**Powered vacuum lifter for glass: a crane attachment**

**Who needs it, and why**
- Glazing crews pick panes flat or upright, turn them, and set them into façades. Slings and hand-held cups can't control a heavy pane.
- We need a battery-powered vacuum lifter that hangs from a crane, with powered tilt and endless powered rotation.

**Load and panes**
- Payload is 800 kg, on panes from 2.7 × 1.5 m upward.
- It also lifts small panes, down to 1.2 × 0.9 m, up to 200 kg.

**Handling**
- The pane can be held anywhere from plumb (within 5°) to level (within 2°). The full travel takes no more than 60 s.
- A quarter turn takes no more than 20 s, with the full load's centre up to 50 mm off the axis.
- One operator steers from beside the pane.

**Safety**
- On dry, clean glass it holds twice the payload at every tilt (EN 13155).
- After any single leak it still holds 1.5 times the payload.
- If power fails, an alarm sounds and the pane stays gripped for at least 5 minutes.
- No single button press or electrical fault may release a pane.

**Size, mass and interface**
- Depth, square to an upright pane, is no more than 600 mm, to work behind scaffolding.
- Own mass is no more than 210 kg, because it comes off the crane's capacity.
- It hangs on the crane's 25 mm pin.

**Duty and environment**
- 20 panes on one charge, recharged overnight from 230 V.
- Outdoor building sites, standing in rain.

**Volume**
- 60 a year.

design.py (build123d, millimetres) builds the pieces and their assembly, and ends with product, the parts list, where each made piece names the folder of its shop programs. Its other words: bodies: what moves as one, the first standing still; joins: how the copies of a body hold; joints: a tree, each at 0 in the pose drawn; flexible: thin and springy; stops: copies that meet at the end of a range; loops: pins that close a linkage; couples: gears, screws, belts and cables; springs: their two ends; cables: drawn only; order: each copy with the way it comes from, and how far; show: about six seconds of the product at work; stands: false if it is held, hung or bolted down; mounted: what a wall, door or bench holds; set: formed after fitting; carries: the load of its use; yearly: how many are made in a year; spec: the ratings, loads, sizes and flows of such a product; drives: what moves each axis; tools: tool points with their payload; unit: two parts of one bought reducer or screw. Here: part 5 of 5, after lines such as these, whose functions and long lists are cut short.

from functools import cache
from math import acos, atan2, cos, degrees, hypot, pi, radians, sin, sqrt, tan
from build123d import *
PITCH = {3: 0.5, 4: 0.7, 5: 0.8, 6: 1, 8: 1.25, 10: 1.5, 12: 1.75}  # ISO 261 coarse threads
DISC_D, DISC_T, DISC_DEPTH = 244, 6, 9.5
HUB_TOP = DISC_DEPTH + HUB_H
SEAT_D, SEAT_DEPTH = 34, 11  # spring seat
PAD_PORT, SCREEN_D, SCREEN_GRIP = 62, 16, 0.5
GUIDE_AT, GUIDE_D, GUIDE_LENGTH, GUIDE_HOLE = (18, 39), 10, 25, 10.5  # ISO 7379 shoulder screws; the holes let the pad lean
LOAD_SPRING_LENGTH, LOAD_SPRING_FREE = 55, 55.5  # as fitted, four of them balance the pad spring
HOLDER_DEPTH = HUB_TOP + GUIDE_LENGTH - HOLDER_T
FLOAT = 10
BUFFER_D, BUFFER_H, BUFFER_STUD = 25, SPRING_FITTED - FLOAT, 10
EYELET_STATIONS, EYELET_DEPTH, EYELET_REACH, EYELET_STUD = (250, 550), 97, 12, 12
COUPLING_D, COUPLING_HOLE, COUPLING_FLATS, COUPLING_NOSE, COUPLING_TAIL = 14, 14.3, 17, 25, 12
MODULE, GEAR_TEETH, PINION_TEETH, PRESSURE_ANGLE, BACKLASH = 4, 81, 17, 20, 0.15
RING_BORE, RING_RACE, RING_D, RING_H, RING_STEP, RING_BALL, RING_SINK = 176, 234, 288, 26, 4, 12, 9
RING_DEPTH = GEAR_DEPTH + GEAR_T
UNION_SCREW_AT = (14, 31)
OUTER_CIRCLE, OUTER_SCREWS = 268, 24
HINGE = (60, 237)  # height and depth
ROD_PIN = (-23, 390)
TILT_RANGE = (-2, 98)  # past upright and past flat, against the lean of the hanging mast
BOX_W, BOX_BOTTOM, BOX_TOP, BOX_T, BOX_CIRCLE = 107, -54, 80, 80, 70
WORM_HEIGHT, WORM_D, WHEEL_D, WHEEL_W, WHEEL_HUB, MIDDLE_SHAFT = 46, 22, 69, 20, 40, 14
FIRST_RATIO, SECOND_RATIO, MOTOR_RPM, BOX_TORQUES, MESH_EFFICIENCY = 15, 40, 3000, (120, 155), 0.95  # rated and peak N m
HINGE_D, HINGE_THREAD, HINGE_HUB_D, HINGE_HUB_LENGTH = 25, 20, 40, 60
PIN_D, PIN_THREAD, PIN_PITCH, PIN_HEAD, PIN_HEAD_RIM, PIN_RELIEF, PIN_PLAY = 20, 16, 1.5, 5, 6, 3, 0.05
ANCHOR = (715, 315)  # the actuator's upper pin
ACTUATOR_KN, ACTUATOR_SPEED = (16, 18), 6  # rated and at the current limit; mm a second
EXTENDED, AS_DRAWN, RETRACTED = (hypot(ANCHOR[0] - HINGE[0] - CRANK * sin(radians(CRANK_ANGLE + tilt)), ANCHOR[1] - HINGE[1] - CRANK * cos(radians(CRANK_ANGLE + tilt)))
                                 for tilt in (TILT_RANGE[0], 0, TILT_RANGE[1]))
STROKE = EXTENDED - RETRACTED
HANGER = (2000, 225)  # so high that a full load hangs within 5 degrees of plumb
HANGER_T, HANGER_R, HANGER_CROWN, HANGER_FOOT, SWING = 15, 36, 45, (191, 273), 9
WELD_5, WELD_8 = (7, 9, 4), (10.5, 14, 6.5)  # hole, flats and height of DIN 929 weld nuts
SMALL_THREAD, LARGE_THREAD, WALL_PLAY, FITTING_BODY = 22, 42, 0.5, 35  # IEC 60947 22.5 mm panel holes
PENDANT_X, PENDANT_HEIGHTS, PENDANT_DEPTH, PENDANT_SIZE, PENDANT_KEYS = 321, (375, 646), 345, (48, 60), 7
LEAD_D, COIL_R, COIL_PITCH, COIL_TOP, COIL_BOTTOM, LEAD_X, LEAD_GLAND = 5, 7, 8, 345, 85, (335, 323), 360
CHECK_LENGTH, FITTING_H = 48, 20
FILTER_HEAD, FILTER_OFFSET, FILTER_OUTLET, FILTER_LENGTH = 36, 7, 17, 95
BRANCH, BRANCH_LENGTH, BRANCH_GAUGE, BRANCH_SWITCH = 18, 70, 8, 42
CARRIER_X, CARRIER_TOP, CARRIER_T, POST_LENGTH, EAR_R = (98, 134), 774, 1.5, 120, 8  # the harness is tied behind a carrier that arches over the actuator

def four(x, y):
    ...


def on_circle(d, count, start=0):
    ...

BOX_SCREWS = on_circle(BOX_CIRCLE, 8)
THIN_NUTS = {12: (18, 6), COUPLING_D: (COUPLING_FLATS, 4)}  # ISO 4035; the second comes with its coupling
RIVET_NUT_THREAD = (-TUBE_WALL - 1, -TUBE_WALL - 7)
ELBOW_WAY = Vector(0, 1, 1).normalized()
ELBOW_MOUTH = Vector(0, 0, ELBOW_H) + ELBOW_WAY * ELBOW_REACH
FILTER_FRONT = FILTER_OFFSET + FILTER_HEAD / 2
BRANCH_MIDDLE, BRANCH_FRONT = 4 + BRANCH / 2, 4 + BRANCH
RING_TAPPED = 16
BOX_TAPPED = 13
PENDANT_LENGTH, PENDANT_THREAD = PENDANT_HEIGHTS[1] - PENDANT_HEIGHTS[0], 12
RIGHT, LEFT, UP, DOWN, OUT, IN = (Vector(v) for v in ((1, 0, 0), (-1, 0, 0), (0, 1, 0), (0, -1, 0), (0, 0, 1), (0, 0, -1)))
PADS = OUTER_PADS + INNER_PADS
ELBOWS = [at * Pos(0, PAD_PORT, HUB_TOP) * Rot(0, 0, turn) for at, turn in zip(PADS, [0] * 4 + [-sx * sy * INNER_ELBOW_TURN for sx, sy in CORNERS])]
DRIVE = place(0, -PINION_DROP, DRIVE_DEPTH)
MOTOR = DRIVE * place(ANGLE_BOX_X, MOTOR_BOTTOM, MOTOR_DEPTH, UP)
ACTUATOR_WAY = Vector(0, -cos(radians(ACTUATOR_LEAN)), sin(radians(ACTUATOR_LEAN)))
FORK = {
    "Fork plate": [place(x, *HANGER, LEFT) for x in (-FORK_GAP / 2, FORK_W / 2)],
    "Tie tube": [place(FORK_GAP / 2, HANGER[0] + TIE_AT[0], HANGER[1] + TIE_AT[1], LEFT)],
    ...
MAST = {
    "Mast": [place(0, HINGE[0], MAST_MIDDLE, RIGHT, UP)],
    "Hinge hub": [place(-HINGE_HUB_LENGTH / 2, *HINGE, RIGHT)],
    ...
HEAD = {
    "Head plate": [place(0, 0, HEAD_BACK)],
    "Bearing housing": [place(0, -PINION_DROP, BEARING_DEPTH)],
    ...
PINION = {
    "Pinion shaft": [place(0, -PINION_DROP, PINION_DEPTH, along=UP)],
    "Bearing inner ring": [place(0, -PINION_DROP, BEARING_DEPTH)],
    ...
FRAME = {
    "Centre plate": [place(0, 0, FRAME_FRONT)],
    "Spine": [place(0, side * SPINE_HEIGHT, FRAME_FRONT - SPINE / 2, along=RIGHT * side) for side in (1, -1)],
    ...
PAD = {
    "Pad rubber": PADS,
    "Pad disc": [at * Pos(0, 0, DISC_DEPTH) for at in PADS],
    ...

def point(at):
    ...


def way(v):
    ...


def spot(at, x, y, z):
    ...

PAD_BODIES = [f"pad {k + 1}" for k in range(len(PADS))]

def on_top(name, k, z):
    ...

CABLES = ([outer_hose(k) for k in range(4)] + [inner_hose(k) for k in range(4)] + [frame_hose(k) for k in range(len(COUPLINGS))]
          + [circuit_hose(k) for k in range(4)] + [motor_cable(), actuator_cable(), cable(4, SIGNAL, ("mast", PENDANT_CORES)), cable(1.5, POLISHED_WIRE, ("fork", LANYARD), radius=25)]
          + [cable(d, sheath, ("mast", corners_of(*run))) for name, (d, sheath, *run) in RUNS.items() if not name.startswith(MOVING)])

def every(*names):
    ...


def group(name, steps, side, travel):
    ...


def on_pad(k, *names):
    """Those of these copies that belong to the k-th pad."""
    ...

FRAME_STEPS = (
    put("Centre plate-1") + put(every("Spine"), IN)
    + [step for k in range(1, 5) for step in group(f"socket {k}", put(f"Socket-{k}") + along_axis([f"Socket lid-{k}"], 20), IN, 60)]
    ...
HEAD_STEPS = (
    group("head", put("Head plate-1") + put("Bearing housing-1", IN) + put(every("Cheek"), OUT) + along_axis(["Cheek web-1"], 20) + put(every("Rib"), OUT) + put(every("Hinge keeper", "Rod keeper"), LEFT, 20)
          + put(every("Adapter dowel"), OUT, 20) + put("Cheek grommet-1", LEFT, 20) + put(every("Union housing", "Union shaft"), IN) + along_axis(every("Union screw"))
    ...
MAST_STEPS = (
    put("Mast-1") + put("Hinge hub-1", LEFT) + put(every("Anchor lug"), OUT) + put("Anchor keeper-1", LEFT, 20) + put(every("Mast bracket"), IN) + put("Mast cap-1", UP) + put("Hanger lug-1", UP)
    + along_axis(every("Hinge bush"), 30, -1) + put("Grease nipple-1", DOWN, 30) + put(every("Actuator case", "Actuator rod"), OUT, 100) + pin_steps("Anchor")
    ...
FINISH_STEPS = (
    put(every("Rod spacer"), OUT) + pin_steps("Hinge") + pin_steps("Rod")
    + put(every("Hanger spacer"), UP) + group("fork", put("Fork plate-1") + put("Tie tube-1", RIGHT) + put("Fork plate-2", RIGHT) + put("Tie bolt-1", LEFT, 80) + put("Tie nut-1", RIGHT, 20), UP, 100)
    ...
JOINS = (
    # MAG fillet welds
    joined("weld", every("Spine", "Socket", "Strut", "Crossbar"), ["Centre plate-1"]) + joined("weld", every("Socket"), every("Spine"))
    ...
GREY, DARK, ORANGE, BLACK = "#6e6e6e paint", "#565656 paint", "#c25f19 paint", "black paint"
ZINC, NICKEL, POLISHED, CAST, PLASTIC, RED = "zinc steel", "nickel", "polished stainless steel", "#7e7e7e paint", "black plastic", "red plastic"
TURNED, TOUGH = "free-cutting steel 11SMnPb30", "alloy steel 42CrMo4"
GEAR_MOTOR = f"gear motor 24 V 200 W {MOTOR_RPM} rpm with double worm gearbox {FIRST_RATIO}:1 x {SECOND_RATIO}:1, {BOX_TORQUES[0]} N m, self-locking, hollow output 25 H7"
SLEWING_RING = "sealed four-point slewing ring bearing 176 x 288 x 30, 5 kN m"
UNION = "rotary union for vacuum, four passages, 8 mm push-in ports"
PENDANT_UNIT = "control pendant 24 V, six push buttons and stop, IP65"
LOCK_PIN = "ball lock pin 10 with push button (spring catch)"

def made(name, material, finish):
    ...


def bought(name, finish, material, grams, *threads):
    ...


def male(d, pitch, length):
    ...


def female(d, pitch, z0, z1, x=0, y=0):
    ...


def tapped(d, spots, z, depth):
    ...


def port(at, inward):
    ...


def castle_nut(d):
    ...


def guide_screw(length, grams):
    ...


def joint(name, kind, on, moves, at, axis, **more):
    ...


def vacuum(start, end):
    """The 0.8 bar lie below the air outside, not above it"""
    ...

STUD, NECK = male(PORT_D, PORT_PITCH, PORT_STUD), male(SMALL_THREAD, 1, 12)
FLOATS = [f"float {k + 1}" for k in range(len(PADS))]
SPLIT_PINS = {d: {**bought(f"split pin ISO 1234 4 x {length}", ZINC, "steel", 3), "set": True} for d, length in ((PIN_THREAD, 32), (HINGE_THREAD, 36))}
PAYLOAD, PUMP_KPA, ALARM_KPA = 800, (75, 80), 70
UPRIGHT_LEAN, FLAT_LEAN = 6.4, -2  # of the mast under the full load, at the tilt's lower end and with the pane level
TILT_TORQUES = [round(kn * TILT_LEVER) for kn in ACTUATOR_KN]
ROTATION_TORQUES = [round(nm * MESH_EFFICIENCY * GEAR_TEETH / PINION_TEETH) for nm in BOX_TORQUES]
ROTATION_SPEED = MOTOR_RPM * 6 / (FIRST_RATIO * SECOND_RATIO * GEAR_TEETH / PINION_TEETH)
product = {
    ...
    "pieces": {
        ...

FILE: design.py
        "Handle insert": bought("weld-in tube insert M8 for 20 x 1.5 tube", POLISHED, "stainless steel", 25, female(8, PITCH[8], 0, 20)),
        "Handle screw": {"bought": "ISO4762 M8x30", "finish": ZINC},
        "Block screw": {"bought": "ISO7380 M5x10", "finish": ZINC},
        "Ready lamp": bought("pilot lamp 22 mm, green LED 24 V 0.5 W", "green plastic", "PC", 20, NECK),
        "Isolator": bought("battery isolator switch 48 V 100 A", PLASTIC, "PA6", 120, male(LARGE_THREAD, 1, 12)),
        "Stop button": bought("emergency stop button 22 mm, NC contact 24 V 6 A", RED, "PA6", 50, NECK),
        "Release button": bought("guarded push button 22 mm, NO contact 24 V 6 A, IP65", "yellow plastic", "PA6", 30, NECK),
        "Mains inlet": bought("sealed charging inlet 230 V 6 A with earth, flap and potted leads, IP67", "light grey plastic", "PA6", 45, NECK),
        "Main breaker": bought("thermal circuit breaker (resettable fuse) 32 V 60 A", PLASTIC, "PA6", 40, NECK),
        "Breather": bought("sintered breather vent M22", "brass", "brass", 45, NECK),
        "Alarm sounder": bought("red flashing buzzer 22 mm, 6 to 28 V, 0.7 W at 24 V", "#701818 plastic", "PC", 22, NECK),
        "Battery meter": bought("battery voltmeter 22 mm, 24 V 0.3 W", PLASTIC, "PC", 20, NECK),
        "Wall gland": bought("elbow cable gland M22 with clamp for 5 mm cable", PLASTIC, "PA6", 22, NECK),
        "Small ring nut": bought("panel ring nut M22x1", PLASTIC, "PA6", 2, female(SMALL_THREAD, 1, 0, 6)),
        "Pendant holder": made("Pendant holder", "PA12", "dark grey plastic"),
        "Holder screw": {"bought": "TAPPING 4.2x16"},
        "Pendant": bought(PENDANT_UNIT, "#c8a018 plastic", "PP", 420, female(PENDANT_THREAD, 1.5, 0, 9, LEAD_X[0] - PENDANT_X)),
        "Pendant key": bought(PENDANT_UNIT, PLASTIC, "PA6", 12),
        "Pendant stop": bought(PENDANT_UNIT, RED, "PA6", 15),
        "Pendant gland": bought("cable gland M12x1.5 with clamp for 5 mm cable", PLASTIC, "PA6", 5, male(PENDANT_THREAD, 1.5, 8)),
        "Coiled lead": bought("coiled cable 10 x 0.14 mm2, 3 m", "black rubber", "TPU", 130),
        "Battery": bought("sealed lead-acid battery 12 V 35 Ah", "dark grey plastic", "ABS", 10200),
        "Battery strap": {**bought("webbing lashing strap 25 mm with cam buckle, 250 daN", "black fabric", "fabric", 70), "flexible": True},
        "Pole boot": bought("insulating boot for a battery terminal", "red rubber", "rubber EPDM", 4),
        "Vacuum pump": bought("twin-head diaphragm vacuum pump 24 V 60 W, 32 L/min, on sleeved rubber feet", CAST, "aluminium", 1300),
        "Pump stud": {"bought": "STUD M4x25"},
        "Pump nut": {"bought": "ISO10511 M4"},
        "Tank tube": made("Tank tube", "mild steel S235", DARK),
        "Tank end": made("Tank end", "mild steel S235", DARK),
        "Tank boss": made("Tank boss", "mild steel S235", DARK),
        "Tank nut": bought("weld nut DIN 929 M5", DARK, "steel", 2, female(5, PITCH[5], -0.8, WELD_5[2])),
        "Tank screw": {"bought": "ISO7380 M5x10", "finish": ZINC},
        "Check valve": bought("check valve G1/8 with 8 mm push-in port", NICKEL, "brass", 45, STUD),
        "Hose fitting": bought("push-in fitting G1/8 for 8 mm hose", NICKEL, "brass", 16, STUD),
        "Logic tray": made("Logic tray", "steel DC01", ZINC),
        "Power tray": made("Power tray", "steel DC01", ZINC),
        "Tray screw": {"bought": "ISO7380 M5x10", "finish": ZINC},
        "Carrier post": bought("hexagon spacer M5 x 120, male and female", "aluminium", "aluminium", 28, male(5, PITCH[5], 10), *tapped(5, [(0, 0)], POST_LENGTH, -12)),
        "Harness carrier": made("Harness carrier", "steel DC01", ZINC),
        "Carrier screw": {"bought": "ISO7380 M5x10", "finish": ZINC},
        "Cable tie": {**bought("cable tie 4.8 x 200", PLASTIC, "PA6", 1.3), "flexible": True},
        "Manifold": made("Manifold", "aluminium 6061-T6", "anodised aluminium"),
        "Manifold screw": {"bought": "ISO4762 M5x30", "finish": ZINC},
        "Manifold nut": {"bought": "CLINCH M5"},
        "Release valve": bought("flange solenoid valve 3/2 for vacuum, normally open, 24 V 5 W, with its seals", PLASTIC, "aluminium", 140),
        "Valve screw": {"bought": "ISO4762 M4x25", "finish": ZINC},
        "Tank switch": bought(f"vacuum switch G1/8, closes at -{PUMP_KPA[1]} and opens at -{PUMP_KPA[0]} kPa, 24 V 0.5 A", "blue plastic", "brass", 55, STUD),
        "Vacuum switch": bought(f"vacuum switch G1/8, closes at -{ALARM_KPA + 3} and opens at -{ALARM_KPA} kPa, 24 V 0.5 A", "blue plastic", "brass", 55, STUD),
        "Gauge fitting": bought("push-in fitting G1/8 for 4 mm hose", NICKEL, "brass", 12, STUD),
        "Vacuum filter": bought("vacuum filter G1/8 with clear water bowl, drain cock and 100 um stainless mesh", "white plastic", "PC", 75, STUD,
                                port((FILTER_FRONT, 0, FILTER_OUTLET), LEFT)),
        "Branch block": bought("distribution block, swivel G1/8 stud and three G1/8 ports", "aluminium", "aluminium", 60, STUD, port((0, -BRANCH_LENGTH, BRANCH_MIDDLE), UP),
                               *[port((0, -y, BRANCH_FRONT), IN) for y in (BRANCH_GAUGE, BRANCH_SWITCH)]),
        "Logic board": made("Logic board", "FR4", "green plastic"),
        "Board standoff": {"bought": "STANDOFF M3x10"},
        "Board screw": {"bought": "ISO7045 M3x6"},
        "Charger": bought("potted battery charger 230 V to 24 V 4 A, IP67 with moulded-on leads, double insulated, fused on both sides", BLACK, "aluminium", 520),
        "Motor driver": bought("reversing motor driver 24 V 25 A (50 A peak), soft start, current limit and its own 25 A fuse", "#284878 paint", "aluminium", 180),
        "Contactor": bought("DC contactor 24 V 80 A, coil 4 W", PLASTIC, "PA6", 250),
        "Distributor": bought("two-pole distribution block 80 A, covered, with fused branches of 50 A and 15 A", "light grey plastic", "PA6", 130),
        "Unit nut": {"bought": "CLINCH M4"},
        "Unit screw": {"bought": "ISO4762 M4x8", "finish": ZINC},
        "Head plate": made("Head plate", "structural steel S355", DARK),
        "Bearing housing": made("Bearing housing", "structural steel S355", DARK),
        "Bearing outer ring": {"bought": "BEARING 6205"},
        "Bearing inner ring": {"bought": "BEARING 6205"},
        "Cheek": made("Cheek", "structural steel S355", DARK),
        "Cheek web": made("Cheek web", "structural steel S355", DARK),
        "Rib": made("Rib", "structural steel S355", DARK),
        "Cheek grommet": bought("push-in rubber grommet 18 x 24 x 8", "black rubber", "rubber EPDM", 3),
        "Outer race": bought(SLEWING_RING, "steel", "steel", 4050, *tapped(6, on_circle(OUTER_CIRCLE, OUTER_SCREWS), RING_H + RING_STEP, -RING_TAPPED)),
        "Outer race screw": {"bought": "ISO4762 M6x20", "finish": ZINC},
        "Union housing": bought(UNION, CAST, "aluminium", 560, *tapped(5, four(*UNION_SCREW_AT), 0, -14)),
        "Union screw": {"bought": "ISO4762 M5x20", "finish": ZINC},
        "Guard": made("Guard", "steel DC01", DARK),
        "Guard clip": made("Guard clip", "steel DC01", DARK),
        "Guard screw": {"bought": "ISO7380 M5x10", "finish": ZINC},
        "Drive adapter": made("Drive adapter", "structural steel S355", GREY),
        "Adapter dowel": {"bought": "ISO2338 8x16"},
        "Adapter screw": {"bought": "ISO4762 M6x16", "finish": ZINC},
        "Worm box screw": {"bought": "ISO10642 M6x16", "finish": ZINC},
        "Worm box": bought(GEAR_MOTOR, CAST, "aluminium", 2000, *tapped(6, BOX_SCREWS, 0, BOX_TAPPED)),
        "Angle box": bought(GEAR_MOTOR, CAST, "aluminium", 500),
        "Motor case": bought(GEAR_MOTOR, POLISHED, "steel", 1700),
        "Motor rotor": bought(GEAR_MOTOR, "copper", "steel", 1100),
        "Worm shaft": bought(GEAR_MOTOR, "steel", "steel", 360),
        "Worm wheel": bought(GEAR_MOTOR, "bronze", "bronze", 880),
        "Pinion shaft": made("Pinion shaft", TOUGH, "blackened steel"),
        "Pinion spacer": made("Pinion spacer", TURNED, ZINC),
        "Pinion key": bought("parallel key DIN 6885 A 8 x 7 x 50", "steel", "steel", 21),
        "End washer": made("End washer", TURNED, ZINC),
        "End lock washer": bought("serrated lock washer DIN 9250 M8", ZINC, "spring steel", 0.5),
        "End screw": {"bought": "ISO7380 M8x20", "finish": ZINC},
        "Hinge pin": made("Hinge pin", TOUGH, ZINC),
        "Hinge washer": {"bought": "ISO7089 M20"},
        "Hinge nut": castle_nut(HINGE_THREAD),
        "Hinge split pin": SPLIT_PINS[HINGE_THREAD],
        "Hinge keeper": made("Pin keeper", "structural steel S355", DARK),
        "Rod pin": made("Rod pin", TOUGH, ZINC),
        "Rod washer": {"bought": "ISO7089 M16"},
        "Rod nut": castle_nut(PIN_THREAD),
        "Rod split pin": SPLIT_PINS[PIN_THREAD],
        "Rod keeper": made("Pin keeper", "structural steel S355", DARK),
        "Rod spacer": made("Rod spacer", TURNED, ZINC),
        "Centre plate": made("Centre plate", "structural steel S355", GREY),
        "Spine": made("Spine", "structural steel S355", GREY),
        "Socket": made("Socket", "structural steel S355", GREY),
        "Socket lid": made("Socket lid", "structural steel S355", GREY),
        "Side tube": made("Side tube", "structural steel S355", GREY),
        "Strut": made("Strut", "structural steel S355", GREY),
        "Crossbar": made("Crossbar", "structural steel S355", GREY),
        "Ring gear": made("Ring gear", "steel C45", "blackened steel"),
        "Gear dowel": {"bought": "ISO2338 8x32"},
        "Inner race": bought(SLEWING_RING, "steel", "steel", 3850),
        "Inner race screw": {"bought": "ISO4762 M8x45", "finish": ZINC},
        "Union shaft": bought(UNION, CAST, "aluminium", 570),
        "Coupling plate": made("Coupling plate", "structural steel S355", ZINC),
        "Coupling spacer": made("Coupling spacer", TURNED, ZINC),
        "Coupling screw": {"bought": "ISO7380 M5x25", "finish": ZINC},
        "Quick coupling": bought("self-closing bulkhead vacuum coupling M14x1 for 8 mm hose", NICKEL, "brass", 32, male(COUPLING_D, 1, COUPLING_TAIL)),
        "Coupling nut": bought("bulkhead nut M14x1", "brass", "brass", 4, female(COUPLING_D, 1, 0, THIN_NUTS[COUPLING_D][1])),
        "Arm": made("Arm", "structural steel S355", GREY),
        "Arm plug": bought("ribbed end plug with tapered nose for 45 x 45 x 3 tube", PLASTIC, "rubber TPE", 14),
        "Rivet nut": {**bought("flat-head rivet nut M5 for 3 mm wall", ZINC, "steel", 2, female(5, PITCH[5], *RIVET_NUT_THREAD)), "set": True},
        "Hose eyelet": bought("screw eyelet M5 for 8 mm hose", ZINC, "steel", 7, male(5, PITCH[5], EYELET_STUD)),
        "Arm saddle": made("Arm saddle", "mild steel S235", ZINC),
        "Crossbar saddle": made("Crossbar saddle", "mild steel S235", ZINC),
        "Short lock pin": bought(LOCK_PIN, POLISHED, "stainless steel", 42),
        "Long lock pin": bought(LOCK_PIN, POLISHED, "stainless steel", 45),
        "Lock knob": bought(LOCK_PIN, PLASTIC, "PA6", 7),
        "Lock button": bought(LOCK_PIN, "brass", "brass", 4),
        "Holder plate": made("Holder plate", "structural steel S355", ZINC),
        "Pad buffer": bought("rubber buffer 25 x 20 with M6 x 10 stud", "black rubber", "rubber NR", 16, male(6, PITCH[6], BUFFER_STUD)),
        "Pad spring": made("Pad spring", "stainless steel 304", "stainless steel"),
        "Pad rubber": made("Pad rubber", "rubber EPDM", "#303030 rubber"),
        "Pad disc": made("Pad disc", "aluminium 6061-T6", "#808080 aluminium"),
        "Pad screen": bought("inlet screen 16 mm, stainless mesh", "stainless steel", "stainless steel", 2),
        "Pad elbow": bought("swivel push-in elbow 45 deg, G1/8 for 8 mm hose", NICKEL, "brass", 20, STUD),
        "Guide screw": guide_screw(GUIDE_LENGTH, 29),
        "Long guide screw": guide_screw(GUIDE_LENGTH + LOAD_SPRING_LENGTH, 63),
        "Guide washer": bought("hardened washer ISO 7089 M8, 300 HV", ZINC, "steel", 1.8),
        "Load spring": made("Load spring", "spring steel", ZINC),
    },
    "bodies": {
        "fork": every(*FORK), "mast": every(*MAST), "head": every(*HEAD), "frame": every(*FRAME), "pinion": every(*PINION),
        "worm shaft": ["Worm shaft-1"], "rotor": ["Motor rotor-1"], "actuator": ["Actuator case-1"], "rod": ["Actuator rod-1"],
        **{body: on_pad(k, *PAD) for k, body in enumerate(PAD_BODIES)},
    },
    "joins": JOINS,
    "joints": [
        # The suspension has no stops: its range is what the load asks
        # Flat, the tilt takes the mast's lean out: the pane lies level at about 92 degrees with the full load, and the empty pads at 93.
        # Upright, the empty pads hang plumb at about -1. A full load keeps 4.4 degrees at -2, where the mast still clears the turning arms.
        joint("suspension", "hinge", "fork", "mast", (0, *HANGER), RIGHT, range=[-SWING, SWING], holds_by="load"),
        joint("tilt", "hinge", "mast", "head", (0, *HINGE), LEFT, range=list(TILT_RANGE)),
        joint("rotation", "hinge", "head", "frame", (0, 0, RING_DEPTH + RING_H / 2), OUT),
        joint("actuator swing", "hinge", "mast", "actuator", (0, *ANCHOR), RIGHT),
        joint("stroke", "slide", "actuator", "rod", (0, *ROD_PIN), -ACTUATOR_WAY, range=[round(AS_DRAWN - EXTENDED - 0.5), round(AS_DRAWN - RETRACTED + 0.5)]),
        joint("pinion", "hinge", "head", "pinion", spot(DRIVE, 0, 0, BOX_T / 2), OUT),
        joint("worm shaft", "hinge", "head", "worm shaft", spot(DRIVE, 0, WORM_HEIGHT, BOX_T / 2), RIGHT),
        joint("rotor", "hinge", "head", "rotor", MOTOR.position, UP),
        # The pads also lean some 5 degrees on their guide screws, and the inner ones hang on their load springs
        # Those yield with the arms' play and bending, so that all eight pads share a stiff flat pane.
        *[joint(name, "slide", "frame", body, spot(at, 0, 0, HOLDER_DEPTH), OUT, range=[0, FLOAT]) for name, body, at in zip(FLOATS, PAD_BODIES, PADS)],
    ],
    "loops": [{"between": ["rod", "head"], "at": point((0, *ROD_PIN)), "axis": way(RIGHT)}],
    "couples": [
        {"follows": "pinion", "drive": "rotation", "ratio": -GEAR_TEETH / PINION_TEETH, "between": ["Pinion shaft-1", "Ring gear-1"]},
        {"follows": "worm shaft", "drive": "pinion", "ratio": SECOND_RATIO, "between": ["Worm shaft-1", "Worm wheel-1"], "unit": True},
        {"follows": "rotor", "drive": "worm shaft", "ratio": FIRST_RATIO, "between": ["Motor rotor-1", "Worm shaft-1"], "unit": True},
    ],
    "stops": [stop for k, name in enumerate(FLOATS) for stop in (
        {"joint": name, "at": 0, "between": [on_pad(k, "Guide screw", "Load spring")[0], f"Holder plate-{k + 1}"]},
        {"joint": name, "at": FLOAT, "between": [f"Pad disc-{k + 1}", f"Pad buffer-{k + 1}"]})],
    "springs": [{"copy": f"Pad spring-{k + 1}", "from": [body, point(spot(at, 0, 0, HUB_TOP - SEAT_DEPTH))], "to": ["frame", point(spot(at, 0, 0, HOLDER_DEPTH))]}
                for k, (body, at) in enumerate(zip(PAD_BODIES, PADS))],
    # The tilt's torques hold with the pane upright, where most is asked; flat, the lever is two fifths and the load a quarter
    # Neither drive has a brake of its own: lead screw and worms lock themselves
    "drives": [
        {"joint": "tilt", "by": ["Actuator case-1", "Actuator rod-1"], "rated": TILT_TORQUES[0], "peak": TILT_TORQUES[1], "speed": round((TILT_RANGE[1] - TILT_RANGE[0]) * ACTUATOR_SPEED / STROKE, 1), "brake": True},
        {"joint": "rotation", "by": ["Motor case-1", "Motor rotor-1"], "rated": ROTATION_TORQUES[0], "peak": ROTATION_TORQUES[1], "speed": round(ROTATION_SPEED, 1), "brake": True},
    ],
    "tools": [{"on": "Centre plate-1", "at": point((0, 0, 0)), "payload_kg": PAYLOAD}],
    # Rails
    #   24 V main, 60 A: two batteries in series, breaker, isolator, distributor.
    #   Charging, 4 A: the charger (230 V 0.6 A from the inlet) feeds in between breaker and isolator, so that it charges a lifter that is off.
    #   24 V drives, 50 A: from the distributor's fuse and the contactor, whose coil current runs through both stop buttons; each driver has its own 25 A fuse.
    #   24 V logic, 15 A: from the distributor's other fuse to the board. There each pump has 5 A, and valves and controller (5 V 0.5 A) have 2 A;
    #     the stop loop with the pendant's lead, and the alarm loop with lamps and meter, each have a resettable fuse of 0.3 A.
    #   9 V alarm: a lithium cell on the board feeds the sounder when the 24 V fail.
    # Loads and inputs
    #   Tilt actuator, 17 A (25 A peak): tilt driver, "actuator" cable, 2 x 2.5 mm2; its end switches and self-locking screw are inside it.
    #   Rotation motor, 11 A (20 A peak): rotation driver, "motor" cable, 2 x 2.5 mm2, down the mast and round the hinge; its worms hold it.
    #   Both drivers take their two direction signals from the board by their "driver" cables.
    #   Pumps, 2.5 A each: the board's two power MOSFETs, "pump" cables.
    #   Valves, 0.2 A each: between the release relay's contact and a MOSFET, "valve" cables. Contactor coil: a MOSFET, "contactor" cable.
    #   Tank switches ("switch" cables) and pendant: the controller's inputs. Vacuum switches ("alarm" cables), lamps and meter: the alarm loop.
    # Release
    #   The release relay's coil lies in series with both stop buttons, the pendant's release key, the cabinet's release button and the controller's MOSFET.
    #   Neither the controller nor a crushed lead can feed it. It holds itself until the grip key or a stop drops it, and then the pads grip.
    # Vacuum
    #   Four circuits of two opposite pads: pump head, check valve, tank, tank switch, valve, filter, gauge and vacuum switch, union, couplings.
    #   Without power the valves stay open to the tanks. A pump runs from -75 to -80 kPa in its tanks, gripping or released.
    #   The four vacuum switches lie in series and hold a relay and the green lamps. Full vacuum sets a latching relay, and only a release resets it.
    #   While that is set, a circuit above -70 kPa, a broken lead or a loss of power sounds the alarm at once, without the controller.
    #   On its ribs a pad seals 283 mm: at -70 kPa and a friction of 0.6 on dry glass, three circuits hold 2.0 times the payload upright.
    "cables": CABLES,
    "order": FRAME_STEPS + HEAD_STEPS + group("mast", MAST_STEPS, UP, 250) + FINISH_STEPS,
    "show": [
        {"move": {"suspension": 0, **{name: FLOAT for name in FLOATS}}, "seconds": 0.5},
        {"move": {"suspension": UPRIGHT_LEAN, "tilt": TILT_RANGE[0], **{name: 0 for name in FLOATS}}, "seconds": 0.7},
        {"move": {"suspension": FLAT_LEAN, "tilt": 90 - FLAT_LEAN}, "seconds": 1.5},
        {"move": {"rotation": 90}, "seconds": 0.8},
        {"move": {"rotation": 360}, "seconds": 1.7},
        {"move": {"suspension": UPRIGHT_LEAN, "tilt": TILT_RANGE[0]}, "seconds": 1.4},
    ],
    "stands": False,
    "mounted": every("Fork plate"),  # they hang on the crane's pin, and aren't bolted down
    "carries": [{"on": every("Pad disc"), "newtons": round(PAYLOAD * 9.81)}],
    "spec": {
        "grams": 174000,
        "volts": 24,
        "flows": [  # the first of four like circuits: through a pad, through its filter and manifold, and through its reserve tank
            vacuum(spot(PADS[0], 0, PAD_PORT, DISC_DEPTH + 2), spot(ELBOWS[0], *(ELBOW_MOUTH - ELBOW_WAY * 6))),
            vacuum(on_top("Hose fitting", 8, FITTING_H - 6)[0], on_top("Hose fitting", 4, FITTING_H - 6)[0]),
            vacuum(on_top("Hose fitting", 0, FITTING_H - 6)[0], on_top("Check valve", 0, CHECK_LENGTH - 6)[0])],
    },
}
